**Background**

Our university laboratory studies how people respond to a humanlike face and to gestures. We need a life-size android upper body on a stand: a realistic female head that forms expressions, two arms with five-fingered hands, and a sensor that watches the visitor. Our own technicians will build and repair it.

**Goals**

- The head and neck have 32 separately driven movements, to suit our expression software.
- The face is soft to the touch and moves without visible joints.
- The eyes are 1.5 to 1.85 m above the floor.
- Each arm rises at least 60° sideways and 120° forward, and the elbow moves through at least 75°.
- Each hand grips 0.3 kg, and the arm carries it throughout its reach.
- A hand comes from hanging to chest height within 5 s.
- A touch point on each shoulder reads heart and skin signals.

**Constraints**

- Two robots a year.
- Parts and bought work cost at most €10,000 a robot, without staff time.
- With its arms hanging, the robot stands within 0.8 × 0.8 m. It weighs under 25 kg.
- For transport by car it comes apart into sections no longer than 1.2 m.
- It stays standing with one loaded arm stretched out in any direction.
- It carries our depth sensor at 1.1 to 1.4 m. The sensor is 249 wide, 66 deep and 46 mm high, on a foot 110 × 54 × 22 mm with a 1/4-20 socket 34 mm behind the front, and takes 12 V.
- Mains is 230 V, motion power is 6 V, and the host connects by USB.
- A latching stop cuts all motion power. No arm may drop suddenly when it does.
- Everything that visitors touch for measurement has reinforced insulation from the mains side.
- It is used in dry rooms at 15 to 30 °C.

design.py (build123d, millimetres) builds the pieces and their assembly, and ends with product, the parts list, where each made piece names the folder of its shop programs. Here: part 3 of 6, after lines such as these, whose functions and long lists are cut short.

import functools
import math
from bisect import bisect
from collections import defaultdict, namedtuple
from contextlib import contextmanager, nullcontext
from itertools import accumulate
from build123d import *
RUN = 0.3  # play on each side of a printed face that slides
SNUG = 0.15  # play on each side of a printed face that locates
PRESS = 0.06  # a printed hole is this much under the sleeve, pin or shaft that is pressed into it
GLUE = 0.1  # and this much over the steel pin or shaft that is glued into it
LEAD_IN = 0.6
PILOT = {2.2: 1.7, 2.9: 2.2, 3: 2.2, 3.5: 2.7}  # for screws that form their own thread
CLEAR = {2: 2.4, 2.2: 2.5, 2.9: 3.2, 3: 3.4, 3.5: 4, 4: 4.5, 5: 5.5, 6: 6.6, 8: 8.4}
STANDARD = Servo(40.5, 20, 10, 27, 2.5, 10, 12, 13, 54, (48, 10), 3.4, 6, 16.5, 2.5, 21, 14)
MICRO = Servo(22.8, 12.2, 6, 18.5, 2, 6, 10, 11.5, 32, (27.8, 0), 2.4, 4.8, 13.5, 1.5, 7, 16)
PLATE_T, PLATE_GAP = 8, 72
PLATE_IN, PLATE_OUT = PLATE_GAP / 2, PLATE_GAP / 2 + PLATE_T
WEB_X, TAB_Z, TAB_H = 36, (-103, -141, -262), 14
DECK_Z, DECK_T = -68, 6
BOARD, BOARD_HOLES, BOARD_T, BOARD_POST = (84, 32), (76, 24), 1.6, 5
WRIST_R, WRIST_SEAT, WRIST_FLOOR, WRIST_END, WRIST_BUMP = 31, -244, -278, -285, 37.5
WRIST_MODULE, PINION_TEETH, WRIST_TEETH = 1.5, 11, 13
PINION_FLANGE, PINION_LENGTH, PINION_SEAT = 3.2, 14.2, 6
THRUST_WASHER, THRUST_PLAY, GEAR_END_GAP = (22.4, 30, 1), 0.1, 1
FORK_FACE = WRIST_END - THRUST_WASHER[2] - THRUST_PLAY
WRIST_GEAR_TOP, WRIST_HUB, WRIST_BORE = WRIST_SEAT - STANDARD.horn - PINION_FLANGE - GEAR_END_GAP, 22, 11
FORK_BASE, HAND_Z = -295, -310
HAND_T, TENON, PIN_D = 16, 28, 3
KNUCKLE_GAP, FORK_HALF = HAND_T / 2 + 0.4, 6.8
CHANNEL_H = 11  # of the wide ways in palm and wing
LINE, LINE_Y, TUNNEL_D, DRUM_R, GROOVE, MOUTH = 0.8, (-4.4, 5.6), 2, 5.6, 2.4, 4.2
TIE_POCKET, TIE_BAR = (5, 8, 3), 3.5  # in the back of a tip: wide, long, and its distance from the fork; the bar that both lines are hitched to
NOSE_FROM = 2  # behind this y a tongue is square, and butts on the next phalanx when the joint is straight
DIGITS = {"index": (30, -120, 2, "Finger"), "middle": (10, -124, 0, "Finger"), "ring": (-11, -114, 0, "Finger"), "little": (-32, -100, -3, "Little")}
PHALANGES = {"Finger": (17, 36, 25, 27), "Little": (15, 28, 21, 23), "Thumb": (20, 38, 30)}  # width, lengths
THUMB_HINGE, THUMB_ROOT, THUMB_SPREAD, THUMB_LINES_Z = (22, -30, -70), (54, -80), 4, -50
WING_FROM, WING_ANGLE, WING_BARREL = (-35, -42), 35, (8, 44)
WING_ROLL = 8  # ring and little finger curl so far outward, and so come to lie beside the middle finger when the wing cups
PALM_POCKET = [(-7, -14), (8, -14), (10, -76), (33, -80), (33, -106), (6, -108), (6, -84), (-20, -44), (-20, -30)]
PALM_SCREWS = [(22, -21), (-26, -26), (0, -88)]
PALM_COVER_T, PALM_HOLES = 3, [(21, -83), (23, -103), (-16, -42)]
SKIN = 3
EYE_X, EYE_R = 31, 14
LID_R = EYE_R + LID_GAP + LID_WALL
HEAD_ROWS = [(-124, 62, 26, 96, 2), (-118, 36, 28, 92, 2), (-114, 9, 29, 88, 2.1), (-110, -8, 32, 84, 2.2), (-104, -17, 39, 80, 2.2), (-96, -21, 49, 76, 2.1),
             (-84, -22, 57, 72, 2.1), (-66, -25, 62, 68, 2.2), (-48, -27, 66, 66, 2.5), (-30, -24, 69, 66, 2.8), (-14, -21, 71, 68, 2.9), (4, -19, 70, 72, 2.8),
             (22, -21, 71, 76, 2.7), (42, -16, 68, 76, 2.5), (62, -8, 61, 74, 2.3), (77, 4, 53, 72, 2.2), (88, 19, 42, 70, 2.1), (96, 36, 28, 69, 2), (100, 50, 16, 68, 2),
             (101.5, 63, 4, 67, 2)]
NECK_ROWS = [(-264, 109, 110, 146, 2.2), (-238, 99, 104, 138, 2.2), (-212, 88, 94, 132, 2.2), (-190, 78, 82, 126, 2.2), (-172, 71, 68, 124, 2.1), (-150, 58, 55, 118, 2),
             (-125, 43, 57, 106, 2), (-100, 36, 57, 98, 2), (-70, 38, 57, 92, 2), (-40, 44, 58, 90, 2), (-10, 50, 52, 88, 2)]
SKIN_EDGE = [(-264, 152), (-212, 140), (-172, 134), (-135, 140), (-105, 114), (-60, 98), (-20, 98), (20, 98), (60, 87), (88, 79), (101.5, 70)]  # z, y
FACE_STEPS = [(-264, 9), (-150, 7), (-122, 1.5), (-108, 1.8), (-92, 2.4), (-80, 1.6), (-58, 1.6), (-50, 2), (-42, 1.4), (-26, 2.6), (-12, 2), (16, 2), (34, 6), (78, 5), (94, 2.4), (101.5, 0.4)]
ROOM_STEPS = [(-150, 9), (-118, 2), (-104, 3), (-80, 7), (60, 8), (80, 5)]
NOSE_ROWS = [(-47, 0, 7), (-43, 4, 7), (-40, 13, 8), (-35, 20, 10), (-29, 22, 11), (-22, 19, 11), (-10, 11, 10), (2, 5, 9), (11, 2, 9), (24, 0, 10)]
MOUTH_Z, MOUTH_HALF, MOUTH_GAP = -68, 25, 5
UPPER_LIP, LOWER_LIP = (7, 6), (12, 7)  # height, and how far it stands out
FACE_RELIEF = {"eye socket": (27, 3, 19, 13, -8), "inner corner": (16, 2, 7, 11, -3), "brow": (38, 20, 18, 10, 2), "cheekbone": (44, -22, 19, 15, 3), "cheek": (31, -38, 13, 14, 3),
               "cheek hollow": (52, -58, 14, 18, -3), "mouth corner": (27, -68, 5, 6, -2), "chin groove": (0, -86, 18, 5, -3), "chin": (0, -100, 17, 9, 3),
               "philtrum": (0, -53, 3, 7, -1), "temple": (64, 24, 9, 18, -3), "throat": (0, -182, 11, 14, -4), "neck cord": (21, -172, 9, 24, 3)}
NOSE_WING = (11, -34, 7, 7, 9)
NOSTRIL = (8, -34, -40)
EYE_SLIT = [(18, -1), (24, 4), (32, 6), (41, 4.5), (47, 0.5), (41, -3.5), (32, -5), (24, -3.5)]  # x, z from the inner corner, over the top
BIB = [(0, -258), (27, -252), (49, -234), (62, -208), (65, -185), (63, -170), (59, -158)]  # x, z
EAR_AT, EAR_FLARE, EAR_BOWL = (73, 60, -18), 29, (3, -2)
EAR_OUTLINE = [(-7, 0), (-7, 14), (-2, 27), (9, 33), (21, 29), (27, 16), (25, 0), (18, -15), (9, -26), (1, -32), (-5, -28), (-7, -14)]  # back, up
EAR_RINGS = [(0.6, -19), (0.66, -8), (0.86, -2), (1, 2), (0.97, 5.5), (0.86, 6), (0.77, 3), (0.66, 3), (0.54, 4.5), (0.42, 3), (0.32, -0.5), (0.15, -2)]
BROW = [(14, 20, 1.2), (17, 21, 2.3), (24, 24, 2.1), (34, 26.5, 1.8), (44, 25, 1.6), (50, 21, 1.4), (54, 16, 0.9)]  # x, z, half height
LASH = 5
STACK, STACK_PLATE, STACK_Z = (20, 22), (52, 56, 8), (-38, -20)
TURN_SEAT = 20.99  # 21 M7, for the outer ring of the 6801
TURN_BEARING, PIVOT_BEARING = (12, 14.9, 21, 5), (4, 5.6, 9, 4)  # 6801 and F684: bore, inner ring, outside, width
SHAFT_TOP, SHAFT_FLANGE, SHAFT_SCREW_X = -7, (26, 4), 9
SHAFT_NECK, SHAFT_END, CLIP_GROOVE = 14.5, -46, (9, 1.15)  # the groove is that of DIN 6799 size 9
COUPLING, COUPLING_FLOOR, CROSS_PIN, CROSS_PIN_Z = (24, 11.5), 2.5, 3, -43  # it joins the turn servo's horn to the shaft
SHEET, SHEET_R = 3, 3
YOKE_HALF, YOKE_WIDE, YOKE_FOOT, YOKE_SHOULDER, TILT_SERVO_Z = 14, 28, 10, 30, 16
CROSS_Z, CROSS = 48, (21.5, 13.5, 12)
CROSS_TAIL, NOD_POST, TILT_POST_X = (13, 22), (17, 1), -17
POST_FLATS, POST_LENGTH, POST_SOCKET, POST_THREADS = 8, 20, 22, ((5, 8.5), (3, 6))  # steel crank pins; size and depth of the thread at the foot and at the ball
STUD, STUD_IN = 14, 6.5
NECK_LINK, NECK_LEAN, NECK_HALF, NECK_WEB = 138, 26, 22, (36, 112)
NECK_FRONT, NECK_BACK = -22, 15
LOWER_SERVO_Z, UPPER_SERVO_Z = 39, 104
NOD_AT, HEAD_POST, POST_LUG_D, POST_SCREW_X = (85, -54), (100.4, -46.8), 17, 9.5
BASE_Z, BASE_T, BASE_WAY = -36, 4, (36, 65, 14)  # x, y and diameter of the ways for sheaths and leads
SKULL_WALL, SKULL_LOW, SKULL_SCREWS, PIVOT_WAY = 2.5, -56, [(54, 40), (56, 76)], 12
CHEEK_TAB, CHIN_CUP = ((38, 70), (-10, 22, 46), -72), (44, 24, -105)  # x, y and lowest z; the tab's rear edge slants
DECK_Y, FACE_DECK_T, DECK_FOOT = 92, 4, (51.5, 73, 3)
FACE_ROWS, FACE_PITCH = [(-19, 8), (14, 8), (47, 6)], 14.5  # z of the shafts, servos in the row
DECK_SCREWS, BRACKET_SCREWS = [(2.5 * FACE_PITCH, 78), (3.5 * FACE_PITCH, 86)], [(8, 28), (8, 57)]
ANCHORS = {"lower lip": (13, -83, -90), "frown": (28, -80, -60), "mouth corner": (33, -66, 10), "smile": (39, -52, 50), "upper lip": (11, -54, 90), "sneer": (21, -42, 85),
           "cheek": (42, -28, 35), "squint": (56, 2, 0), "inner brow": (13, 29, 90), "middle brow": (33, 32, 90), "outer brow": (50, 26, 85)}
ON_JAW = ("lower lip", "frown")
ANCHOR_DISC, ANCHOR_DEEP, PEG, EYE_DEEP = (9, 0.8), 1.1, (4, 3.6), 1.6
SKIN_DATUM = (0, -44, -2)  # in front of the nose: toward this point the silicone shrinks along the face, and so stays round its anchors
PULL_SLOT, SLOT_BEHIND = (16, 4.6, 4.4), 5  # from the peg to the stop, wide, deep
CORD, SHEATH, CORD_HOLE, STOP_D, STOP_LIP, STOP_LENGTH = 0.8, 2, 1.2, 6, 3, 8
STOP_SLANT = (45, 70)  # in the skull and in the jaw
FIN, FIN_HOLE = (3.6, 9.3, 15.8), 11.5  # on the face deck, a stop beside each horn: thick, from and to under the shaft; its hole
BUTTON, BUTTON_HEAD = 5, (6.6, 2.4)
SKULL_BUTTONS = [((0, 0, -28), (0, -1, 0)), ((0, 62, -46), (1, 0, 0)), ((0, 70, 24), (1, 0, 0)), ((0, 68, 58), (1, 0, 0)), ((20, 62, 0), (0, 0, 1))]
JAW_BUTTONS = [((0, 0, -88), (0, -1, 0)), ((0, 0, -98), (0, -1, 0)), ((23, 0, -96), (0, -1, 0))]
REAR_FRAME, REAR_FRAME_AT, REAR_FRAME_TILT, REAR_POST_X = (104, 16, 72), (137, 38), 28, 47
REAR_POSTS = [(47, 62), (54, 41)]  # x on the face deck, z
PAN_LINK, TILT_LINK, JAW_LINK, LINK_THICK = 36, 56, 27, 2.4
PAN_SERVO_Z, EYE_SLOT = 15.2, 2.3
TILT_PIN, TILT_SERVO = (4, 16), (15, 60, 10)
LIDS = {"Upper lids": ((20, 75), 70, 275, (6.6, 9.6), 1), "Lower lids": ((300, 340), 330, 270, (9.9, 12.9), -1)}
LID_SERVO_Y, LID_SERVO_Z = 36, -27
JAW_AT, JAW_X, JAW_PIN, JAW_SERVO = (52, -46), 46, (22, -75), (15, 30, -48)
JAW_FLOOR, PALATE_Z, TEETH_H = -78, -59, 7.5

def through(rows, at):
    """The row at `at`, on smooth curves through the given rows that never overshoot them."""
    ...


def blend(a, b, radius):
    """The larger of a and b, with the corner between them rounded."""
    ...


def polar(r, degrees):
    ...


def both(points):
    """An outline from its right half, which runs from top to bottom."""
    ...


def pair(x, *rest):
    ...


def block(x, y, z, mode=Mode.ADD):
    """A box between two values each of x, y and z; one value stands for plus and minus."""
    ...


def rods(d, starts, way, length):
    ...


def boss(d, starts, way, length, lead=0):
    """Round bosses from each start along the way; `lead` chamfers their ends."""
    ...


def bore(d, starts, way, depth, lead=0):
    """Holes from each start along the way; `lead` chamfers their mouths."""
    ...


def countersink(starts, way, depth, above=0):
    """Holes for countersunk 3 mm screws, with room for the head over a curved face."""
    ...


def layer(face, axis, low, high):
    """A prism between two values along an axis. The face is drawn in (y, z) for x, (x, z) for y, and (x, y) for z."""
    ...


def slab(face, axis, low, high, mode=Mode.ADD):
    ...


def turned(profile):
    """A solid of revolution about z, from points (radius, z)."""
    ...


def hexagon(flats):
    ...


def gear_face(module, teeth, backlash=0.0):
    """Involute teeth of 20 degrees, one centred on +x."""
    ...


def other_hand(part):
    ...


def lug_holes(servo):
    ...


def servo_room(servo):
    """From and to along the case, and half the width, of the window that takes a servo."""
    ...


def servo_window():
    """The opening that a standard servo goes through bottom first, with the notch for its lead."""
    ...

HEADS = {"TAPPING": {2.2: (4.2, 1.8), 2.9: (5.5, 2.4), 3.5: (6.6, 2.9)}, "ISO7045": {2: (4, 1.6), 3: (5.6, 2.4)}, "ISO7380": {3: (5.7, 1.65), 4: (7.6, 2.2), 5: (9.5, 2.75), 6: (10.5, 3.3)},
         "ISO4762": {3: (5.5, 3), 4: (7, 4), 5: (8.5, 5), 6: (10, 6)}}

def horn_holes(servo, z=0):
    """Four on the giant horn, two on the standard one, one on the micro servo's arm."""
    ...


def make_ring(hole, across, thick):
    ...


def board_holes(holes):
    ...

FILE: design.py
def make_wrist_pinion():
    """Origin: on the servo's horn. The heads of the horn's two screws drive it by two notches; the centre screw holds it down."""
    across, high = HEADS["ISO7045"][3]
    with BuildPart() as part:
        slab(gear_face(WRIST_MODULE, PINION_TEETH, 0.2), "z", PINION_FLANGE, PINION_LENGTH)
        boss(STANDARD.horn_d + 0.4, [(0, 0, 0)], (0, 0, 1), PINION_FLANGE)
        with BuildSketch():
            with Locations(pair(STANDARD.horn_pcd / 2 + across / 2, 0)):
                SlotCenterToCenter(across, across + 0.1)
        extrude(amount=high + 0.2, mode=Mode.SUBTRACT)
        bore(CLEAR[3], [(0, 0, 0)], (0, 0, 1), PINION_SEAT)
        bore(across + 0.6, [(0, 0, PINION_SEAT)], (0, 0, 1), PINION_LENGTH)
    return part.part


def fork_screws(z):
    return [(x, 0, z) for x, in pair((WRIST_HUB + WRIST_BORE) / 4)]


def make_wrist_gear():
    flange = WRIST_SEAT - STANDARD.horn - PINION_LENGTH - GEAR_END_GAP
    with BuildPart() as part:
        slab(gear_face(WRIST_MODULE, WRIST_TEETH, 0.25), "z", flange, WRIST_GEAR_TOP)
        boss(WRIST_HUB + 4, [(0, 0, flange)], (0, 0, -1), flange - WRIST_FLOOR - RUN)
        boss(WRIST_HUB, [(0, 0, WRIST_FLOOR + RUN)], (0, 0, -1), WRIST_FLOOR + RUN - FORK_FACE, lead=0.4)
        bore(WRIST_BORE, [(0, 0, WRIST_GEAR_TOP)], (0, 0, -1), 30, lead=1.5)
        bore(PILOT[2.9], fork_screws(FORK_FACE), (0, 0, 1), 11)
    return part.part


def make_wrist_fork():
    top = FORK_FACE
    with BuildPart() as part:
        add(turned([(0, top), (23, top), (23, top - 3), (20, FORK_BASE), (0, FORK_BASE)]))
        with BuildSketch(Plane.YZ, mode=Mode.PRIVATE) as lug:
            with Locations((0, HAND_Z)):
                Circle(10)
                Rectangle(20, top - 3 - HAND_Z, align=(Align.CENTER, Align.MIN))
        for way, in pair(1):
            slab(lug.sketch_local, "x", *sorted((way * (TENON / 2 + 0.1), way * (TENON / 2 + 8))))
        bore(WRIST_BORE, [(0, 0, top)], (0, 0, -1), 10)
        bore(CLEAR[2.9], fork_screws(top), (0, 0, -1), 4)
        bore(6.2, fork_screws(top - 4), (0, 0, -1), 6)
        bore(CLEAR[4], [(-30, 0, HAND_Z)], (1, 0, 0), 60)
    return part.part


# ---- Hand

def tongue_half(wide):
    return wide / 2 - 3.6


def phalanx(wide, length, tip=False):
    """Origin: on its root pin, along x; it lies toward -z. A fork at the root, and a tongue or the finger tip at the end."""
    r, tongue, pocket = HAND_T / 2, tongue_half(wide), -KNUCKLE_GAP - TIE_POCKET[2]
    with BuildPart() as part:
        with BuildSketch(Plane.XY.offset(r)):
            RectangleRounded(wide, HAND_T, 6)
        extrude(amount=-(r + KNUCKLE_GAP + (0 if tip else length)))
        if tip:
            extrude(part.faces().sort_by(Axis.Z)[0], amount=length - KNUCKLE_GAP, taper=3)
            fillet(part.edges().group_by(Axis.Z)[0], 4.9)
        with BuildSketch(Plane.YZ):
            with Locations((0, -length / 2 - 10 * tip)):
                SlotCenterToCenter(length + 20 * tip, HAND_T + 0.02, rotation=90)
            with Locations((NOSE_FROM, -length)):
                Rectangle(r + 0.01 - NOSE_FROM, KNUCKLE_GAP, align=(Align.MIN, Align.MAX))
        extrude(amount=wide, both=True, mode=Mode.INTERSECT)
        block(tongue + RUN, HAND_T, (-KNUCKLE_GAP, HAND_T), Mode.SUBTRACT)
        for way, in pair(1):
            block(wide, (way * FORK_HALF, way * HAND_T), (-KNUCKLE_GAP, HAND_T), Mode.SUBTRACT)
        bore(PIN_D + GLUE, [(-wide, 0, 0)], (1, 0, 0), 2 * wide)
        if tip:
            bore(TUNNEL_D, [(0, y, 0) for y in LINE_Y], (0, 0, -1), -pocket)
            block(TIE_POCKET[0] / 2, (LINE_Y[0] - TUNNEL_D / 2 - 0.1, r), (pocket, pocket - TIE_POCKET[1]), Mode.SUBTRACT)
            boss(TIE_BAR, [(-TIE_POCKET[0] / 2, *tie_bar())], (1, 0, 0), TIE_POCKET[0])
        else:
            knuckle_cuts(wide, Pos(0, 0, -length), length)
    return part.part


def tie_bar():
    return sum(LINE_Y) / 2, -KNUCKLE_GAP - TIE_POCKET[2] - TIE_POCKET[1] / 2


def line_groove(at):
    """The groove round a knuckle's drum, whose pin lies along x; both tunnels end in its floor."""
    with BuildSketch(Plane.YZ) as groove:
        with Locations((0, MOUTH)):
            Rectangle(2 * HAND_T, HAND_T, align=(Align.CENTER, Align.MAX))
        Circle(DRUM_R, mode=Mode.SUBTRACT)
        with Locations((LINE_Y[0] + TUNNEL_D / 2 + 0.1, MOUTH)):
            Rectangle(DRUM_R, HAND_T, align=Align.MAX)
    add([at * cut for cut in layer(groove.sketch_local, "x", -GROOVE / 2, GROOVE / 2)], mode=Mode.SUBTRACT)


def knuckle_cuts(wide, at, tunnels):
    """What leaves a tongue for the next phalanx's fork, with its drum, and the lines' tunnels up to a height."""
    tongue = tongue_half(wide)
    sides = [Solid.make_box(wide / 2 + 1 - tongue, 24, 2 * KNUCKLE_GAP + 2, Plane(origin=(x, -12, -KNUCKLE_GAP - 2))) for x in (-wide / 2 - 1, tongue)]
    holes = [*rods(PIN_D + 0.2, [(-tongue, 0, 0)], (1, 0, 0), 2 * tongue), *rods(TUNNEL_D, [(0, y, MOUTH) for y in LINE_Y], (0, 0, 1), tunnels - MOUTH)]
    add([at * cut for cut in (*sides, *holes)], mode=Mode.SUBTRACT)
    line_groove(at)


def knuckle(wide, at, tunnels):
    """A root for a digit on the palm, its wing or the thumb's base."""
    r = HAND_T / 2
    add([at * Solid.make_box(wide, HAND_T, 14, Plane(origin=(-wide / 2, -r, 0))), at * rods(HAND_T, [(-wide / 2, 0, 0)], (1, 0, 0), wide)[0],
         at * Solid.make_box(wide, r - NOSE_FROM, KNUCKLE_GAP, Plane(origin=(-wide / 2, NOSE_FROM, -KNUCKLE_GAP)))])
    knuckle_cuts(wide, at, tunnels)


def make_finger_base():
    return phalanx(*PHALANGES["Finger"][:2])


def make_finger_middle():
    return phalanx(*PHALANGES["Finger"][::2])


def make_finger_tip():
    return phalanx(*PHALANGES["Finger"][::3], tip=True)


def make_little_base():
    return phalanx(*PHALANGES["Little"][:2])


def make_little_middle():
    return phalanx(*PHALANGES["Little"][::2])


def make_little_tip():
    return phalanx(*PHALANGES["Little"][::3], tip=True)


def make_thumb_middle():
    return phalanx(*PHALANGES["Thumb"][:2])


def make_thumb_tip():
    return phalanx(*PHALANGES["Thumb"][::2], tip=True)


def digit_at(name):
    x, z, spread, _ = DIGITS[name]
    return Location((x, 0, z), (0, -spread, -WING_ROLL * (name in ("ring", "little"))))


def thumb_at():
    return Location((THUMB_ROOT[0], 0, THUMB_ROOT[1]), (0, -THUMB_SPREAD, 0))


def wing_point(along, out):
    """x and z of a point along the wing's hinge, and out from it into the wing."""
    s, c = math.sin(math.radians(WING_ANGLE)), math.cos(math.radians(WING_ANGLE))
    return WING_FROM[0] + along * s - out * c, WING_FROM[1] - along * c - out * s


def wing_way():
    return math.sin(math.radians(WING_ANGLE)), 0, -math.cos(math.radians(WING_ANGLE))


def in_hand(point, y=0):
    return point[0], y, point[1]


def palm_outline():
    (x, top, low), (start, end), gap = THUMB_HINGE, WING_BARREL, KNUCKLE_GAP
    index, middle = DIGITS["index"], DIGITS["middle"]
    return [(TENON / 2, -12), (26, -13), (33, top + RUN), (x - gap, top + RUN), (x - gap, low - RUN), (37, low - RUN), (39, index[1] + 12), (20, index[1] + 12), (19, middle[1] + 12), (1.5, middle[1] + 12),
            (1.5, -100), wing_point(end + 9, 5), wing_point(end + RUN, 5), wing_point(end + RUN, -gap), wing_point(start - RUN, -gap), wing_point(start - RUN, 5), wing_point(-2, 5), (-35, -26), (-27, -13), (-TENON / 2, -12)]


def make_left_palm():
    r, (x, top, low) = HAND_T / 2, THUMB_HINGE
    with BuildPart() as part:
        slab(palm_outline(), "y", -r, r)
        chamfer(part.edges().group_by(Axis.Y)[0], 1)
        block(TENON / 2, r, (-13, FORK_BASE - HAND_Z - 0.1))
        for name in ("index", "middle"):
            knuckle(PHALANGES["Finger"][0], digit_at(name), 22)
        slab(PALM_POCKET, "y", -CHANNEL_H / 2, r, Mode.SUBTRACT)
        block(5.5, CHANNEL_H / 2 + 0.5, (-16, 16), Mode.SUBTRACT)
        bore(TUNNEL_D, [(0, y, THUMB_LINES_Z) for y in LINE_Y], (1, 0, 0), x)
        slab([wing_point(20, -16), wing_point(32, -16), wing_point(32, 0), wing_point(20, 0)], "y", -CHANNEL_H / 2, CHANNEL_H / 2, Mode.SUBTRACT)
        bore(CLEAR[4], [(-TENON, 0, 0)], (1, 0, 0), 2 * TENON)
        bore(PIN_D + GLUE, [(x, 0, 0)], (0, 0, -1), 5 - low + 3)
        bore(PIN_D + GLUE, [in_hand(wing_point(-8, 0))], wing_way(), WING_BARREL[1] + 15)
        bore(PILOT[3], [in_hand(at, r) for at in (*PALM_SCREWS, *PALM_HOLES)], (0, -1, 0), HAND_T)
    return part.part


def make_right_palm():
    return other_hand(make_left_palm())


def make_left_hand_cover():
    r = HAND_T / 2
    outline = [(-25, -14), (25, -14), (31, -29), (13, -29), (13, -71), (36, -71), (38, -108), (25, -108), (25, -112), (2, -112), (2, -98), (-5, -90), wing_point(46, -8.5), wing_point(6, -8.5), (-35, -36), (-33, -26)]
    with BuildPart() as part:
        slab(outline, "y", r, r + PALM_COVER_T)
        chamfer(part.edges().group_by(Axis.Y)[-1], 1)
        countersink([in_hand(at, r + PALM_COVER_T) for at in PALM_SCREWS], (0, -1, 0), PALM_COVER_T)
    return part.part


def make_right_hand_cover():
    return other_hand(make_left_hand_cover())


def tunnel(a, b, wide):
    """A way for lines between two points of the hand's middle plane."""
    across = Vector(b[1] - a[1], a[0] - b[0]).normalized() * (wide / 2)
    slab([Vector(a) + across, Vector(b) + across, Vector(b) - across, Vector(a) - across], "y", -CHANNEL_H / 2, LINE_Y[1] + TUNNEL_D / 2 + 0.1, Mode.SUBTRACT)


def make_palm_wing():
    """It carries the ring and little fingers, and cups the palm."""
    r, (start, end) = HAND_T / 2, WING_BARREL
    ring, little = DIGITS["ring"], DIGITS["little"]
    with BuildPart() as part:
        slab([wing_point(start, 0), wing_point(end, 0), wing_point(end, 10.5), (-2.5, -102), (-2.5, ring[1] + 12), (-21, ring[1] + 12), (-23, little[1] + 12), (-39, little[1] + 12), wing_point(start, 11)], "y", -r, r)
        boss(HAND_T - 0.02, [in_hand(wing_point(start, 0))], wing_way(), end - start)
        slab([wing_point(33, 0), wing_point(end, 0), wing_point(end, -KNUCKLE_GAP), wing_point(33, -KNUCKLE_GAP)], "y", NOSE_FROM, r)
        for name in ("ring", "little"):
            knuckle(PHALANGES[DIGITS[name][3]][0], digit_at(name), 19)
            tunnel(wing_point(26, 7), (DIGITS[name][0] + 1, DIGITS[name][1] + 15), 7)
        tunnel(wing_point(26, -9), wing_point(26, 10), 10)
        slab([wing_point(21, -9), wing_point(31, -9), wing_point(31, -3), wing_point(21, -3)], "y", -r, r, Mode.SUBTRACT)
        bore(PIN_D + 0.2, [in_hand(wing_point(start, 0))], wing_way(), end - start)
        block(50, HAND_T, (wing_point(start, -4)[1], 0), Mode.SUBTRACT)
    return part.part


def make_right_palm_wing():
    return other_hand(make_palm_wing())


def thumb_bend(y):
    """The way of a line in the thumb's base: from the drum on its hinge round to the next knuckle."""
    start, end = Vector(THUMB_HINGE[0] + MOUTH, y, THUMB_LINES_Z), thumb_at() * Pos(0, y, MOUTH + 4)
    return Edge.make_spline([start, end.position], tangents=[(1, 0, 0), end.position - (end * Pos(0, 0, 1)).position])


def make_thumb_base():
    r, (x, top, low), (root_x, root_z) = HAND_T / 2, THUMB_HINGE, THUMB_ROOT
    with BuildPart() as part:
        slab([(x, top), (36, top), (root_x + 9, root_z + 20), (root_x + 9, root_z + 11), (x, root_z + 11)], "y", -r, r)
        fillet([e for e in part.edges() if e.center().X > 36 and abs(e.center().Y) > 1 and e.center().Z > root_z + 12], 4)
        boss(HAND_T - 0.02, [(x, 0, top)], (0, 0, -1), top - root_z - 11)
        block((x - KNUCKLE_GAP + SNUG, x), (NOSE_FROM, r), (THUMB_LINES_Z - 10, THUMB_LINES_Z + 10))
        knuckle(PHALANGES["Thumb"][0], thumb_at(), MOUTH + 4.5)
        line_groove(Location((x, 0, THUMB_LINES_Z), (0, 90, 0)))
        for bend in map(thumb_bend, LINE_Y):
            add(Solid.sweep(Face(Wire.make_circle(TUNNEL_D / 2 + 0.1, Plane(bend @ 0, z_dir=bend % 0))), bend), mode=Mode.SUBTRACT)
        bore(PIN_D + 0.2, [(x, 0, top)], (0, 0, -1), top - low)
    return part.part


def make_right_thumb_base():
    return other_hand(make_thumb_base())


# ---- Skin

def reach(row, centre, angle):
    """How far the section of a row lies from the point (0, centre), at an angle from the front."""
    front, half, _, full = row
    return ((math.sin(angle) / half) ** full + (max(math.cos(angle), 0) / max(centre - front, 1)) ** full) ** (-1 / full)


def relief(x, z):
    """How far nose, lips and the soft forms stand in front of the plain head."""
    rise = 0
    for cx, cz, wide, tall, high in FACE_RELIEF.values():
        if abs(z - cz) < 3 * tall:
            rise += high * math.exp(-((z - cz) / tall) ** 2) * sum(math.exp(-((x - c) / wide) ** 2) for c in {cx, -cx})
    if NOSE_ROWS[0][0] < z < NOSE_ROWS[-1][0]:
        high, wide = through(NOSE_ROWS, z)
        cx, cz, across, tall, out = NOSE_WING
        wing = out * math.exp(-(((x - cx) / across) ** 2 + ((z - cz) / tall) ** 2) ** 2)
        ridge = high * math.exp(-(x / wide) ** 2.4)
        rise += (ridge ** 3 + wing ** 3) ** (1 / 3)
    if abs(z - MOUTH_Z) < 30 and x < MOUTH_HALF + 3:
        full = 1 - (x / (MOUTH_HALF + 3)) ** 2
        for way, (tall, out) in ((1, UPPER_LIP), (-1, LOWER_LIP)):
            bow = 1 - 0.2 * math.exp(-(x / 3.5) ** 2) * (way > 0)
            off = way * (z - MOUTH_Z) - (MOUTH_GAP / 2 + 0.5 * tall * bow) * full
            width = tall * (0.25 + 0.35 * full)
            fade = 1 / (1 + (off / width) ** 2) ** 1.2 if off > 0 and way > 0 else math.exp(-abs(off / width) ** 2.6)
            rise += out * full ** 1.2 * fade
    return rise


def face_y(x, y, z):
    """The plain head's y with the relief on it, and the lids drawn over the eyeball."""
    y -= relief(x, z) * min(max((through(SKIN_EDGE, z)[0] - y) / 40, 0), 1)
    lid = LID_R + 2.3
    off = math.hypot((x - EYE_X) / 1.12, z)
    return -blend(-y, math.sqrt(lid ** 2 - off ** 2) if off < 0.9 * lid else 0.436 * lid - 2.06 * (off - 0.9 * lid), 3) if off < 30 else y


@functools.cache
def half_section(z, count):
    """Points from the middle of the face round the left side to the skin's edge, closest together on the face."""
    head, neck = through(HEAD_ROWS, z), through(NECK_ROWS, z)
    centre = neck[2] + (head[2] - neck[2]) * through([(HEAD_ROWS[0][0], 0), (-90, 0.6), (-50, 1), (0, 1)], z)[0]
    fine = []
    for k in range(121):
        angle = math.pi / 2 * (k / 120) ** 1.4
        r = reach(neck, centre, angle) if z < HEAD_ROWS[0][0] else reach(head, centre, angle)
        if HEAD_ROWS[0][0] <= z < NECK_ROWS[-1][0]:
            r = blend(r, reach(neck, centre, angle), 5)
        fine.append((r * math.sin(angle), centre - r * math.cos(angle)))
    fine.append((fine[-1][0], through(SKIN_EDGE, z)[0] + 3))
    run = [0, *accumulate(math.dist(a, b) for a, b in zip(fine, fine[1:]))]
    points = []
    for k in range(count + 1):
        s = run[-1] * (0.4 * k / count + 0.6 * (k / count) ** 3)
        i = min(bisect(run, s), len(run) - 1) - 1
        t = (s - run[i]) / (run[i + 1] - run[i])
        points.append(tuple(a + (b - a) * t for a, b in zip(fine[i], fine[i + 1])))
    return points


def levels(spacing):
    """Heights from the first row's to the last one's, as far apart as the rows (z, step) say."""
    found = [spacing[0][0]]
    while found[-1] < spacing[-1][0]:
        found.append(found[-1] + through(spacing, found[-1])[0])
    return [found[0] + (z - found[0]) * (spacing[-1][0] - found[0]) / (found[-1] - found[0]) for z in found]


def d_section(points, z, past=0):
    """A closed section: the points and their mirror image, shut by a line across the back."""
    points = [*points[:-1], (points[-1][0], points[-1][1] + past)]
    ring = [Vector(-x, y, z) for x, y in points[:0:-1]] + [Vector(x, y, z) for x, y in points]
    return Wire([Edge.make_spline(ring, parameters=list(range(len(ring)))), Edge.make_line(ring[-1], ring[0])])


def face_grid():
    return [[(x, face_y(x, y, z), z) for x, y in half_section(z, 44)] for z in levels(FACE_STEPS)]


@functools.cache
def head_outside():
    """Head, neck and bib as one solid, up to the skin's rear edge."""
    return Solid.make_loft([d_section([p[:2] for p in row], row[0][2]) for row in face_grid()])


@functools.cache
def head_inside(depth, low, past):
    """The room that lies `depth` under the plain head, from the height `low` up; it runs `past` beyond the skin's edge."""
    top, sections = HEAD_ROWS[-1][0], []
    for z in levels([(low, 9), *(r for r in ROOM_STEPS if low + 9 < r[0] < top - depth - 8), (top - depth - 0.6, 1)]):
        rings = [(half_section(round(z + depth * k / 3, 3), 16), depth * math.sqrt(1 - (k / 3) ** 2)) for k in range(-3, 4)]
        points, here = [], rings[3][0]
        for i, (x, y) in enumerate(here):
            (x0, y0), (x1, y1) = here[i - 1] if i else (-here[1][0], here[1][1]), here[min(i + 1, len(here) - 1)]
            run = math.hypot(x1 - x0, y1 - y0)
            nx, ny = ((y0 - y1) / run, (x1 - x0) / run) if i < len(here) - 1 else (-1, 0)
            inward = max((ring[i][0] - x) * nx + (ring[i][1] - y) * ny + rest for ring, rest in rings)
            points.append((max(x + nx * inward, x * (0.55 if z < 0 else 0.2)), y + ny * inward + hollow(x, z) * (i < 12)))
        sections.append(d_section(points, z, past))
    return Solid.make_loft(sections)


def hollow(x, z):
    """How far the face's hollows sink into the plain head."""
    return -sum(high * math.exp(-((z - cz) / (1.3 * tall)) ** 2 - ((x - cx) / (1.3 * wide)) ** 2) for cx, cz, wide, tall, high in FACE_RELIEF.values() if high < 0) * 0.8


def ear_plane():
    """Of the left ear: x runs back, y up, z outward."""
    flare = math.radians(EAR_FLARE)
    return Plane(EAR_AT, x_dir=(math.sin(flare), math.cos(flare), 0), z_dir=(math.cos(flare), -math.sin(flare), 0))


def ear():
    """The left ear: rings from its root over the rim into its bowl."""
    plane = ear_plane()
    run = [0, *accumulate(math.hypot(20 * (b[0] - a[0]), b[1] - a[1]) for a, b in zip(EAR_RINGS, EAR_RINGS[1:]))]
    rings = []
    for k in range(49):
        share, high = through([(s, *ring) for s, ring in zip(run, EAR_RINGS)], run[-1] * k / 48)
        points = [plane.from_local_coords((EAR_BOWL[0] + (u - EAR_BOWL[0]) * share, EAR_BOWL[1] + (v - EAR_BOWL[1]) * share, high)) for u, v in EAR_OUTLINE]
        rings.append(Wire([Edge.make_spline(points, periodic=True, parameters=list(range(len(points) + 1)))]))
    return Solid.make_loft(rings)


def along_y(outline, front, back):
    """A prism along y through an outline drawn in x and z."""
    return Solid.extrude(Face(outline).moved(Pos(0, front, 0)), (0, back - front, 0))


def almond(points, corner):
    """Two curves through points in x and z, which meet at the first point and at number `corner`."""
    points = [Vector(x, 0, z) for x, z in points]
    return Wire([Edge.make_spline(points[:corner + 1]), Edge.make_spline([*points[corner:], points[0]])])

@functools.cache
def skin_openings():
    """What the mould shuts off: the eye slits, the mouth and all that lies round the bib."""
    eyes = [along_y(almond([(s * x, z) for x, z in EYE_SLIT], 4), -40, 20) for s in (1, -1)]
    lips = [(-MOUTH_HALF, 0), (-12, 0.4), (0, 0.45), (12, 0.4), (MOUTH_HALF, 0), (12, -0.4), (0, -0.55), (-12, -0.4)]
    mouth = along_y(almond([(x, MOUTH_Z + z * MOUTH_GAP) for x, z in lips], 4), -50, 5)
    rim = [Vector(-x, 0, z) for x, z in BIB[:0:-1]] + [Vector(x, 0, z) for x, z in BIB]
    corners = [rim[-1], (130, 0, BIB[-1][1] + 20), (130, 0, -290), (-130, 0, -290), (-130, 0, BIB[-1][1] + 20), rim[0]]
    bib = along_y(Wire([Edge.make_spline(rim), *(Edge.make_line(a, b) for a, b in zip(corners, corners[1:]))]), 50, 190)
    return [*eyes, mouth, bib]


@functools.cache
def behind_skin(lead=0):
    """All that lies behind the skin's rear edge, or `lead` in front of it."""
    edge = [Vector(-140, through(SKIN_EDGE, z)[0] - lead, z) for z in range(-300, 141, 10)]
    corners = [edge[-1], (-140, 240, edge[-1].Z), (-140, 240, edge[0].Z), edge[0]]
    return Solid.extrude(Face(Wire([Edge.make_spline(edge), *(Edge.make_line(a, b) for a, b in zip(corners, corners[1:]))])), (280, 0, 0))


@functools.cache
def head_with_ears():
    with BuildPart() as part:
        add(head_outside())
        add([ear(), ear().mirror(Plane.YZ)])
        add([Pos(s * NOSTRIL[0], *NOSTRIL[1:]) * Rot(-70, 0, s * 20) * Solid.make_cylinder(2.6, 9).moved(Pos(0, 0, -4.5)) for s in (1, -1)], mode=Mode.SUBTRACT)
    return part.part


@functools.cache
def skin_room():
    return head_inside(SKIN, NECK_ROWS[0][0] - 4, 6)


def eye_rooms():
    return [Pos(x, 0, 0) * Rot(0, 90, 90) * Solid.make_sphere(LID_R + 0.6) for x, in pair(EYE_X)]


@functools.cache
def under_skin(start, way):
    """Where a line from within the head meets the skin's inside, and the outward normal there."""
    return max(skin_room().find_intersection_points(Axis(start, way)), key=lambda hit: hit[0].dot(Vector(way)))


def both_sides(plane):
    """A plane on the head's left side, and its like on the right."""
    flip = lambda v: Vector(-v.X, v.Y, v.Z)
    return [plane, Plane(flip(plane.origin), x_dir=flip(plane.x_dir), z_dir=flip(plane.z_dir))] if plane.origin.X > 1 else [plane]


def anchor_seat(name):
    """On the skin's inside: x points the way of the pull, z outward."""
    x, z, pull = ANCHORS[name]
    (at, out), (across, up) = under_skin((x, 0, z), (0, -1, 0)), polar(1, pull)
    return Plane(at, x_dir=(across, -(across * out.X + up * out.Z) / out.Y, up), z_dir=out)


def slot_seat(name):
    """At the end of an anchor's slot, as deep under the skin as the peg's eye: x points on along the slot, z outward."""
    start = anchor_seat(name)
    end, out = under_skin(tuple(start.from_local_coords((PULL_SLOT[0], 0))), tuple(start.z_dir))
    along, out = (end - start.origin).normalized(), out + start.z_dir
    out = (out - along * out.dot(along)).normalized()
    return Plane(end - out * EYE_DEEP, x_dir=along, z_dir=out)


def stop_seat(name):
    """In the mouth of a sheath's stop; z leads into the head, aslant to the slot."""
    slot, (along, inward) = slot_seat(name), polar(1, STOP_SLANT[name in ON_JAW])
    return Plane(slot.origin, x_dir=slot.x_dir * inward + slot.z_dir * along, z_dir=slot.x_dir * along - slot.z_dir * inward)


def button_seats(buttons):
    return [plane for ray in buttons for at, out in [under_skin(*ray)] for plane in both_sides(Plane(at, z_dir=out))]


def skin_buttons():
    """Studs of the skin's own silicone, which are pulled through holes in skull and jaw"""
    (across, high), wall = BUTTON_HEAD, SKULL_WALL + 0.4
    stud = turned([(0, 1), (BUTTON / 2, 1), (BUTTON / 2, -wall), (across / 2, -wall), (across / 2, -wall - 0.6), (BUTTON / 2 - 0.5, -wall - high), (0, -wall - high)])
    return [plane * stud for plane in button_seats(SKULL_BUTTONS + JAW_BUTTONS)]


def anchor_seats():
    return [plane for name in ANCHORS for plane in both_sides(anchor_seat(name))]


def anchor_stud():
    (disc, thick), (across, deep) = ANCHOR_DISC, PEG
    return turned([(0, -deep), (across / 2, -deep), (across / 2, ANCHOR_DEEP), (disc / 2, ANCHOR_DEEP), (disc / 2, ANCHOR_DEEP + thick), (0, ANCHOR_DEEP + thick)])


def make_skin_anchor():
    """Origin: in the skin's inside. Its disc lies in the silicone; the cord runs through the peg's eye and is knotted behind it."""
    with BuildPart() as part:
        add(anchor_stud())
        bore(CORD_HOLE, [(-PEG[0] / 2, 0, -EYE_DEEP)], (1, 0, 0), PEG[0])
    return part.part


def make_skin():
    """Soft silicone, Shore 00-20. Origin: its datum."""
    with BuildPart() as skin:
        add(head_with_ears())
        add(skin_room(), mode=Mode.SUBTRACT)
        add(behind_skin(), mode=Mode.SUBTRACT)
        add(skin_openings(), mode=Mode.SUBTRACT)
        add(eye_rooms(), mode=Mode.SUBTRACT)
        add(skin_buttons())
        add([plane * anchor_stud() for plane in anchor_seats()], mode=Mode.SUBTRACT)
    with BuildPart() as part, Locations(-Vector(SKIN_DATUM)):
        add(skin.part)
    return part.part


def on_skin(x, z):
    """y of the face's outside."""
    return through([(px, face_y(px, py, z)) for px, py in half_section(z, 44)[:-8]], x)[0]


def make_left_brow():
    sections = []
    for k in range(21):
        z, half = through(BROW, x := BROW[0][0] + (BROW[-1][0] - BROW[0][0]) * k / 20)
        low, high = (Vector(x, on_skin(x, z + way * half), z + way * half) for way in (-1, 1))
        sections.append(Wire([Edge.make_three_point_arc(low, (low + high) / 2 + Vector(1.1, 0, 0).cross((high - low).normalized()), high), Edge.make_line(high, low)]))
    with BuildPart() as part:
        add(Solid.make_loft(sections, ruled=True))
    return part.part


def make_right_brow():
    return mirror(make_left_brow(), about=Plane.YZ)


def make_left_lashes():
    sections = []
    for k in range(11):
        x = EYE_SLIT[0][0] + 2 + (EYE_SLIT[4][0] - EYE_SLIT[0][0] - 2) * k / 10
        z, long = through(EYE_SLIT[:5], x)[0] + 0.3, LASH * (0.4 + 0.6 * math.sin(math.pi * k / 14))
        y, above = on_skin(x, z), on_skin(x, z + 1.3)
        sections.append(Wire.make_polygon([(x, y, z), (x, y - long, z + 0.4 * long), (x, y - long, z + 0.4 * long + 0.3), (x, above, z + 1.3)]))
    with BuildPart() as part:
        add(Solid.make_loft(sections))
    return part.part


def make_right_lashes():
    return mirror(make_left_lashes(), about=Plane.YZ)


# ---- Neck

def stack_holes():
    return [at for y, in pair(STACK[1]) for at in pair(STACK[0], y)]


def make_neck_deck():
    with BuildPart() as part:
        with BuildSketch():
            Rectangle(2 * WEB_X + PLATE_T, PLATE_GAP)
            with Locations(pair(WEB_X, 0)):
                Rectangle(PLATE_T, 2 * PLATE_OUT)
            add(servo_window(), mode=Mode.SUBTRACT)
            with Locations(stack_holes()):
                Circle(CLEAR[4] / 2, mode=Mode.SUBTRACT)
            with Locations(lug_holes(STANDARD)):
                Circle(PILOT[2.9] / 2, mode=Mode.SUBTRACT)
        extrude(amount=DECK_T)
    return part.part


def make_bearing_plate():
    """The bearing's seat opens upward; the lower plate is turned over."""
    with BuildPart() as part:
        with BuildSketch():
            RectangleRounded(*STACK_PLATE[:2], 5)
            with Locations(stack_holes()):
                Circle(CLEAR[4] / 2, mode=Mode.SUBTRACT)
        extrude(amount=STACK_PLATE[2])
        with Locations((0, 0, STACK_PLATE[2])):
            CounterBoreHole(TURN_BEARING[2] / 2 - 1.5, TURN_SEAT / 2, TURN_BEARING[3])
    return part.part


def make_long_spacer():
    return make_ring(5, 8, STACK_Z[0] - DECK_Z)


def make_short_spacer():
    return make_ring(5, 8, STACK_Z[1] - STACK_Z[0] - STACK_PLATE[2])


def shaft_levels():
    """z of the shaft's end, of its clip groove and of the shoulder on the upper bearing."""
    return SHAFT_END, STACK_Z[0] - 1.35, STACK_Z[1] + STACK_PLATE[2]


def make_neck_shaft():
    (end, groove, shoulder), r, under = shaft_levels(), TURN_BEARING[0] / 2, SHAFT_TOP - SHAFT_FLANGE[1]
    with BuildPart() as part:
        add(turned([(0, end), (r - 0.5, end), (r, end + 0.5), (r, groove), (CLIP_GROOVE[0] / 2, groove), (CLIP_GROOVE[0] / 2, groove + CLIP_GROOVE[1]),
                    (r, groove + CLIP_GROOVE[1]), (r, shoulder), (SHAFT_NECK / 2, shoulder), (SHAFT_NECK / 2, under),
                    (SHAFT_FLANGE[0] / 2, under), (SHAFT_FLANGE[0] / 2, SHAFT_TOP), (0, SHAFT_TOP)]))
        bore(CROSS_PIN, [(0, -r, CROSS_PIN_Z)], (0, 1, 0), 2 * r)
        bore(3, pair(SHAFT_SCREW_X, 0, under), (0, 0, 1), SHAFT_FLANGE[1])
    return part.part


def make_neck_coupling():
    """Origin: on the horn, to which it is screwed; a cross pin goes through it and the shaft."""
    (across, high), horn = COUPLING, DECK_Z + STANDARD.horn
    with BuildPart() as part:
        boss(across, [(0, 0, 0)], (0, 0, 1), high)
        bore(TURN_BEARING[0] + 2 * RUN, [(0, 0, high)], (0, 0, -1), high - COUPLING_FLOOR, lead=LEAD_IN)
        bore(CLEAR[3], horn_holes(STANDARD), (0, 0, 1), COUPLING_FLOOR)
        bore(6.2, horn_holes(STANDARD, COUPLING_FLOOR), (0, 0, 1), high)
        bore(CROSS_PIN - PRESS, [(0, -across / 2, CROSS_PIN_Z - horn)], (0, 1, 0), across)
    return part.part


def cheek_holes(shaft, way):
    """The window and the four screws of a standard servo in a cheek, whose shaft is at `shaft` and whose case lies toward `way`."""
    at = Location((*shaft, 0), (0, 0, math.degrees(math.atan2(way[1], way[0]))))
    return at * servo_window(), [tuple((at * Pos(x, y)).position)[:2] for x, y in lug_holes(STANDARD)]


def u_section(half, base):
    """The web and both bends of a U, whose outside lies on `base` and whose cheeks are 2 x half apart."""
    with BuildSketch() as sketch:
        with Locations((0, base + 20)):
            RectangleRounded(2 * (half + SHEET), 40, SHEET_R + SHEET)
            RectangleRounded(2 * half, 40 - 2 * SHEET, SHEET_R, mode=Mode.SUBTRACT)
        with Locations((0, base + SHEET + SHEET_R)):
            Rectangle(100, 100, align=(Align.CENTER, Align.MIN), mode=Mode.SUBTRACT)
    return sketch.sketch


def yoke_base(way):
    """z of the underside of the front (-1) or rear (1) angle; the rear one's foot lies on the other's."""
    return SHAFT_TOP + SHEET * (way > 0)


def yoke_cheek(way):
    """In the chest's x and z, from the end of the bend up."""
    with BuildSketch() as sketch:
        Polygon(*both([(9, CROSS_Z), (9, YOKE_SHOULDER + 3), (12, YOKE_SHOULDER), (YOKE_WIDE, YOKE_SHOULDER), (YOKE_WIDE, yoke_base(way) + SHEET + SHEET_R)])[::-1], align=None)
        with Locations((0, CROSS_Z)):
            Circle(9)
    return sketch.sketch


def tilt_servo_x():
    return STANDARD.nose - STANDARD.length / 2


def tilt_servo_holes():
    return cheek_holes((tilt_servo_x(), TILT_SERVO_Z), (1, 0))


def yoke(way):
    """One of the two angles that carry the tilt bearings; the front one takes the tilt servo."""
    window, screws = tilt_servo_holes()
    with BuildPart() as part:
        slab(u_section(YOKE_HALF, yoke_base(way)), "x", -YOKE_WIDE, YOKE_WIDE)
        block(YOKE_WIDE, (-way * YOKE_FOOT, -way * 2 * YOKE_HALF), 20, Mode.SUBTRACT)
        slab(yoke_cheek(way), "y", *sorted((way * YOKE_HALF, way * (YOKE_HALF + SHEET))))
        bore(PIVOT_BEARING[2], [(0, 0, CROSS_Z)], (0, way, 0), 20)
        bore(CLEAR[3], pair(SHAFT_SCREW_X, 0, yoke_base(way)), (0, 0, 1), SHEET)
        if way < 0:
            slab(window, "y", -20, 0, Mode.SUBTRACT)
            bore(3, [(x, -20, z) for x, z in screws], (0, 1, 0), 10)
    return part.part


def make_front_yoke():
    return yoke(-1)


def make_rear_yoke():
    return yoke(1)


def cross_outline():
    x, y, _ = CROSS
    return [(-x, -y), (x, -y), (x, CROSS_TAIL[1]), (CROSS_TAIL[0], CROSS_TAIL[1]), (CROSS_TAIL[0], y), (-x, y)]


def cross_threads():
    """Mouth, direction, size and depth of the cross's tapped holes."""
    x, y, _ = CROSS
    return [*(((s * x, 0, 0), (-s, 0, 0), 4, 8) for s in (1, -1)), *(((0, s * y, 0), (0, -s, 0), 4, 8) for s in (1, -1)), ((x, *NOD_POST), (-1, 0, 0), 5, x - CROSS_TAIL[0]),
            ((TILT_POST_X, -y, 0), (0, 1, 0), 5, STUD_IN + 1.3)]


def make_neck_cross():
    with BuildPart() as part:
        with BuildSketch(Plane.XY.offset(-CROSS[2] / 2)) as sketch:
            Polygon(*cross_outline(), align=None)
            fillet([v for v in sketch.vertices() if (v.X, v.Y) == (CROSS_TAIL[0], CROSS[1])], 2.5)
        extrude(amount=CROSS[2])
        for at, way, d, deep in cross_threads():
            bore(d, [at], way, deep)
    return part.part


def link_cheek():
    """In the link's y and z, from the end of the bend back."""
    front = NECK_FRONT + SHEET + SHEET_R
    with BuildSketch() as sketch:
        Polygon((-10, 0), (10, 0), (NECK_BACK, 22), (NECK_BACK, NECK_LINK - 22), (10, NECK_LINK - 12), (10, NECK_LINK), (-10, NECK_LINK), (front, NECK_WEB[1]), (front, NECK_WEB[0]), align=None)
        with Locations((0, 0), (0, NECK_LINK)):
            Circle(10)
    return sketch.sketch


def link_servos():
    return {1: cheek_holes((0, LOWER_SERVO_Z), (0, 1)), -1: cheek_holes((0, UPPER_SERVO_Z), (0, -1))}


def make_neck_link():
    """Origin: the middle of the cross; z runs up the neck."""
    with BuildPart() as part:
        slab(u_section(NECK_HALF, NECK_FRONT), "z", *NECK_WEB)
        for way, (window, screws) in link_servos().items():
            slab(link_cheek() - window, "x", *sorted((way * NECK_HALF, way * (NECK_HALF + SHEET))))
            bore(3, [(way * NECK_HALF, y, z) for y, z in screws], (way, 0, 0), SHEET)
        bore(PIVOT_BEARING[2], [(-30, 0, 0), (-30, 0, NECK_LINK)], (1, 0, 0), 60)
    return part.part


def make_ball_rod(length):
    with BuildPart() as part:
        boss(7.5, [(0, 0, 0), (length, 0, 0)], (0, 0, 1), 3)
        boss(2.8, [(0, 0, 1.5)], (1, 0, 0), length)
        bore(3.1, [(0, 0, 0), (length, 0, 0)], (0, 0, 1), 3)
    return part.part


def post(length):
    """Hexagon bar, tapped at both ends."""
    with BuildPart() as part:
        slab(hexagon(POST_FLATS), "z", 0, length)
        for (d, deep), z, way in zip(POST_THREADS, (0, length), (1, -1)):
            bore(d, [(0, 0, z)], (0, 0, way), deep)
    return part.part


def make_post():
    return post(POST_LENGTH)


def make_head_post():
    return post(POST_SOCKET + POST_LENGTH)


def make_clip():
    with BuildPart() as part:
        add(make_ring(9, 18.5, 1.1))
        slab([(0, -4.5), (10, -5), (10, 5), (0, 4.5)], "z", 0, 1.1, Mode.SUBTRACT)
    return part.part


# ---- Skull and what it houses

def stop_bosses(names):
    return [plane * rods(STOP_D, [(0, 0, -1)], (0, 0, 1), STOP_LENGTH + 1)[0] for name in names for plane in both_sides(stop_seat(name))]


def skin_seats(names, buttons, play=0):
    """The anchors' slots, the stepped holes that stop their sheaths, and the holes for the skin's buttons."""
    long, wide, deep = PULL_SLOT[0] + SLOT_BEHIND + 3 * play, PULL_SLOT[1] + 2 * play, PULL_SLOT[2]
    slot = Solid.make_box(long, wide, 2 * deep, Plane(origin=(-long, -wide / 2, EYE_DEEP - deep)))
    hole = turned([(0, -1.5), (CORD_HOLE, -1.5), (CORD_HOLE / 2, 0.8), (CORD_HOLE / 2, STOP_LIP), ((SHEATH + GLUE) / 2, STOP_LIP), ((SHEATH + GLUE) / 2, STOP_LENGTH + 1), (0, STOP_LENGTH + 1)])
    for seat, cut in ((slot_seat, slot), (stop_seat, hole)):
        add([plane * cut for name in names for plane in both_sides(seat(name))], mode=Mode.SUBTRACT)
    wall = SKULL_WALL + 0.4
    eyelet = turned([(0, 2), (BUTTON / 2 + 0.05, 2), (BUTTON / 2 + 0.05, -wall), (BUTTON, -wall), (BUTTON, -wall - 3), (0, -wall - 3)])
    add([plane * eyelet for plane in button_seats(buttons)], mode=Mode.SUBTRACT)


def make_skull():
    names, (tab_x, (front, heel, root), tab_z) = [name for name in ANCHORS if name not in ON_JAW], CHEEK_TAB
    with BuildPart(mode=Mode.PRIVATE) as under:
        block(140, (-60, 240), (-300, SKULL_LOW))
        for side, in pair(1):
            slab([(front, SKULL_LOW), (front, tab_z), (heel, tab_z), (root, SKULL_LOW)], "x", *sorted(side * x for x in tab_x), Mode.SUBTRACT)
    with BuildPart() as part:
        add(skin_room())
        add(head_inside(SKIN + SKULL_WALL, tab_z - 4, 12) - stop_bosses(names), mode=Mode.SUBTRACT)
        add(under.part, mode=Mode.SUBTRACT)
        add(behind_skin(2), mode=Mode.SUBTRACT)
        with BuildSketch(Plane.XZ.offset(-22)):
            SlotOverall(2 * (EYE_X + 18), 36)
        extrude(amount=70, mode=Mode.SUBTRACT)
        skin_seats(names, SKULL_BUTTONS)
        bore(PIVOT_WAY, [(-80, *NOD_AT)], (1, 0, 0), 160)
        for x, y in SKULL_SCREWS:
            wall = through([(py, px) for px, py in half_section(BASE_Z, 44)[12:]], y - 4)[0] - SKIN - 1
            for side, in pair(1):
                block((side * (x - 4), side * wall), (y - 4, y + 4), (BASE_Z, BASE_Z + 8))
            bore(PILOT[2.9], pair(x, y, BASE_Z), (0, 0, 1), 8)
    return part.part


def servo_posts(at, reach):
    """Two posts that a micro servo's lugs are screwed to, from the side of its case; they reach `reach` to the servo's side."""
    (near, far), half = servo_room(MICRO)
    low, high = sorted((-math.copysign(3.5, reach), reach))
    add([at * Solid.make_box(5.4, high - low, 5, Plane(origin=(x, low, MICRO.lug))) for x in (near - 5.4, far)])
    add([at * hole for hole in rods(PILOT[2.2], [(x, y, MICRO.lug) for x, y in lug_holes(MICRO)], (0, 0, 1), 5)], mode=Mode.SUBTRACT)


def seat(origin, shaft, lie):
    return Plane(origin=origin, x_dir=lie, z_dir=shaft).location


def arch(front, grow=0):
    """Points of the dental arch's right half, from the middle back."""
    return [(x * (1 + grow / 25), front - grow + x * x / 30 + (x / 13) ** 4) for x in (0, 6, 12, 17, 21, 24)]


def make_skull_base():
    under, (y, z) = BASE_Z - BASE_T, NOD_AT
    with BuildPart() as part:
        slab(both([(60, 100), (60, 60), (57, 36), (46, 20), (14, 16)]), "z", under, BASE_Z)
        slab([(y - 16, under), (y - 9, z), (y + 9, z), (y + 15, under)], "x", -CROSS[0], CROSS[0])
        boss(18, [(-CROSS[0], y, z)], (1, 0, 0), 2 * CROSS[0])
        boss(POST_LUG_D, [(-CROSS[0], *HEAD_POST)], (1, 0, 0), 2 * CROSS[0])
        slab([(y, z - 9), (HEAD_POST[0] + 4, HEAD_POST[1] - 7), (HEAD_POST[0] + 6, HEAD_POST[1] + 6), (HEAD_POST[0], BASE_Z), (y, BASE_Z)], "x", -CROSS[0], CROSS[0])
        slab([(18, BASE_Z), (18, under), (6, PALATE_Z), (-12, PALATE_Z), (-12, PALATE_Z + 3), (8, BASE_Z)], "x", -3, 3)
        slab(both(arch(-15)), "z", PALATE_Z, PALATE_Z + 2.5)
        for way, in pair(1):
            block((way * (JAW_X + 0.4), way * (JAW_X + 6)), (JAW_AT[0] - 5, JAW_AT[0] + 5), (JAW_AT[1] - 4, under))
            bore(5, [(way * CROSS[0], y, z)], (-way, 0, 0), 9)
        bore(3 + GLUE, [(-60, *JAW_AT)], (1, 0, 0), 120)
        slab([(HEAD_POST[0] + a, HEAD_POST[1] + b) for a, b in hexagon(POST_FLATS + GLUE)], "x", -CROSS[0], POST_SOCKET - CROSS[0], Mode.SUBTRACT)
        bore(CLEAR[5], [(0, *HEAD_POST)], (1, 0, 0), CROSS[0])
        bore(10.2, [(POST_SCREW_X, *HEAD_POST)], (1, 0, 0), CROSS[0])
        servo_posts(seat(JAW_SERVO, (-1, 0, 0), (0, 1, 0)), -9)
        bore(CLEAR[2.9], [at for x, y in (*SKULL_SCREWS, *DECK_SCREWS) for at in pair(x, y, under)], (0, 0, 1), BASE_T)
        countersink([at for x, y in BRACKET_SCREWS for at in pair(x, y, under)], (0, 0, 1), BASE_T)
        bore(BASE_WAY[2], pair(*BASE_WAY[:2], under), (0, 0, 1), BASE_T)
    return part.part


def face_servos():
    """x and z of each skin drive's shaft, in the order of the anchors."""
    return [at for z, count in FACE_ROWS for k in range(count // 2) for at in pair((k + 0.5) * FACE_PITCH, z)]


def sheath_hole(x, z):
    """Where the sheath of the servo at x and z stops, in the fin beside its horn."""
    return x + math.copysign(FACE_PITCH / 2, x), z - FIN_HOLE


def fin_top():
    return DECK_Y + FACE_DECK_T + MICRO.horn


def rear_frame_at():
    return Location((0, *REAR_FRAME_AT), (REAR_FRAME_TILT, 0, 0))


def rear_screws(y):
    """On the rear frame, over the ends of its posts."""
    return [at for _, z in REAR_POSTS for at in pair(REAR_POST_X, y, (z - REAR_FRAME_AT[1]) / math.cos(math.radians(REAR_FRAME_TILT)))]


def make_face_deck():
    """The servos go in from the open back of the head, where their horns and screws stay within reach."""
    ((near, far), half), back, (foot_x, foot_y, foot_t) = servo_room(MICRO), DECK_Y + FACE_DECK_T, DECK_FOOT
    holes = [sheath_hole(*at) for at in face_servos()]
    with BuildPart() as part:
        for (x, z), end in zip((at for post in REAR_POSTS for at in pair(*post)), rear_screws(0)):
            start = Vector(x, back - 2, z)
            boss(9, [start], (rear_frame_at() * Pos(end)).position - start, 55)
        add(rear_frame_at() * Solid.make_box(140, 40, 140, Plane(origin=(-70, 0, -70))), mode=Mode.SUBTRACT)
        add([rear_frame_at() * hole for hole in rods(PILOT[2.9], rear_screws(0), (0, -1, 0), 7)], mode=Mode.SUBTRACT)
        slab(both([(40, 72), (52, 66), (61, 40), (61, BASE_Z + 4), (60, BASE_Z)]), "y", DECK_Y, back)
        block(foot_x, (foot_y, DECK_Y), (BASE_Z, BASE_Z + foot_t))
        add([Solid.make_box(FIN[0], fin_top() - back, FIN[2] - FIN[1], Plane(origin=(x - FIN[0] / 2, back, z + FIN_HOLE - FIN[2]))) for x, z in holes])
        bore(SHEATH + GLUE, [(x, DECK_Y, z) for x, z in holes], (0, 1, 0), fin_top() - STOP_LIP - DECK_Y, lead=0.4)
        bore(CORD_HOLE, [(x, fin_top(), z) for x, z in holes], (0, -1, 0), STOP_LIP, lead=0.8)
        for z, count in FACE_ROWS:
            block((count - 1) * FACE_PITCH / 2 + half, (DECK_Y, back), (z + near, z + far), Mode.SUBTRACT)
        bore(PILOT[2.2], [(x, DECK_Y, z + a) for x, z in face_servos() for a, _ in lug_holes(MICRO)], (0, 1, 0), FACE_DECK_T)
        feet = [at for x, y in DECK_SCREWS for at in pair(x, y, BASE_Z)]
        boss(7, feet, (0, 0, 1), 7)
        bore(PILOT[2.9], feet, (0, 0, 1), 7)
    return part.part


def head_board_z():
    return [z for z, in pair(BOARD[1] / 2 + 0.5)]


def make_rear_frame():
    """The blue frame behind the head, which carries its two servo boards. Origin: the middle of its front."""
    wide, deep, high = REAR_FRAME
    with BuildPart() as part:
        block(wide / 2, (0, deep), high / 2)
        fillet(part.edges().filter_by(Axis.Y), 4)
        block(wide / 2 - 2, (3, deep), high / 2 - 2.5, Mode.SUBTRACT)
        block(32, (0, 3), high / 2 - 10, Mode.SUBTRACT)
        holes = [(x, 3, z + middle) for middle in head_board_z() for x, z in board_holes(BOARD_HOLES)]
        boss(6.5, holes, (0, 1, 0), BOARD_POST)
        bore(PILOT[2.9], [(x, 0, z) for x, _, z in holes], (0, 1, 0), 3 + BOARD_POST)
        bore(CLEAR[2.9], rear_screws(0), (0, 1, 0), 3)
    return part.part


def about_eye(r, angle):
    """y and z at an angle up from the front, about the axis of eyes and lids."""
    return -polar(r, angle)[0], polar(r, angle)[1]


def lid_servo_seat(name):
    _, _, _, hub, side = LIDS[name]
    return seat((side * (hub[1] + LINK_THICK + 0.6 + MICRO.horn), LID_SERVO_Y, LID_SERVO_Z), (-side, 0, 0), (0, 1, 0))


def make_eye_bracket():
    with BuildPart() as part:
        block(28, (22, 61), (BASE_Z, BASE_Z + 2))
        slab([(-3, -2), (3, 1), (20, BASE_Z + 8), (26, BASE_Z + 2), (26, BASE_Z), (8, BASE_Z)], "x", -3, 3)
        boss(7, [(-3, 0, 0)], (1, 0, 0), 6)
        bore(2 + GLUE, [(-3, 0, 0)], (1, 0, 0), 6)
        boss(7, [at for x, y in BRACKET_SCREWS for at in pair(x, y, BASE_Z)], (0, 0, 1), 7)
        bore(PILOT[3], [at for x, y in BRACKET_SCREWS for at in pair(x, y, BASE_Z)], (0, 0, 1), 7)
        for name, lid in LIDS.items():
            servo_posts(lid_servo_seat(name), 8 * lid[4])
        x, y, z = TILT_SERVO
        block((x - 7, x - 2), (y + 6.4, y + 9.5), (BASE_Z, z + 11.7))
        block((x - 7, x - 2), (58, y + 9.5), (BASE_Z, BASE_Z + 12))
        servo_posts(seat(TILT_SERVO, (-1, 0, 0), (0, 0, -1)), -8)
    return part.part


def pan_servo_seat(side):
    return seat((side * EYE_X, PAN_LINK, PAN_SERVO_Z), (0, 0, -1), (-side, 0, 0))


def make_eye_frame():
    """It tilts both eyes and carries their pan servos."""
    with BuildPart() as part:
        block(EYE_X + 2.5, (19, 28), 2)
        slab([(20, 2), (25, 2), (19, 14), (TILT_PIN[0], TILT_PIN[1] + 2.5), (TILT_PIN[0], TILT_PIN[1] - 2.5), (15, 10)], "x", -4.5, -1.5)
        boss(5.5, [(-4.5, *TILT_PIN)], (1, 0, 0), 3)
        bore(PILOT[2.2], [(-4.5, *TILT_PIN)], (1, 0, 0), 3)
        for side, in pair(1):
            block((side * 3.3, side * 6.3), (0, 19), 2)
            boss(7, [(side * 3.3, 0, 0)], (side, 0, 0), 3)
            block((side * (EYE_X - 2.5), side * (EYE_X + 2.5)), (0, 19), 2)
            boss(5, [(side * EYE_X, 0, -2)], (0, 0, 1), 4)
            block((side * 8.5, side * (EYE_X + 2.5)), (25, 28), (2, 9))
            block((side * 8.5, side * (EYE_X + 11.7)), (25, 28), (PAN_SERVO_Z - 7, PAN_SERVO_Z - 2))
            servo_posts(pan_servo_seat(side), -9 * side)
        bore(2.3, [(-7, 0, 0)], (1, 0, 0), 14)
        bore(2.1, [(7, 0, 0)], (1, 0, 0), EYE_X)
        bore(2.3, pair(EYE_X, 0, -2), (0, 0, 1), 4)
    return part.part
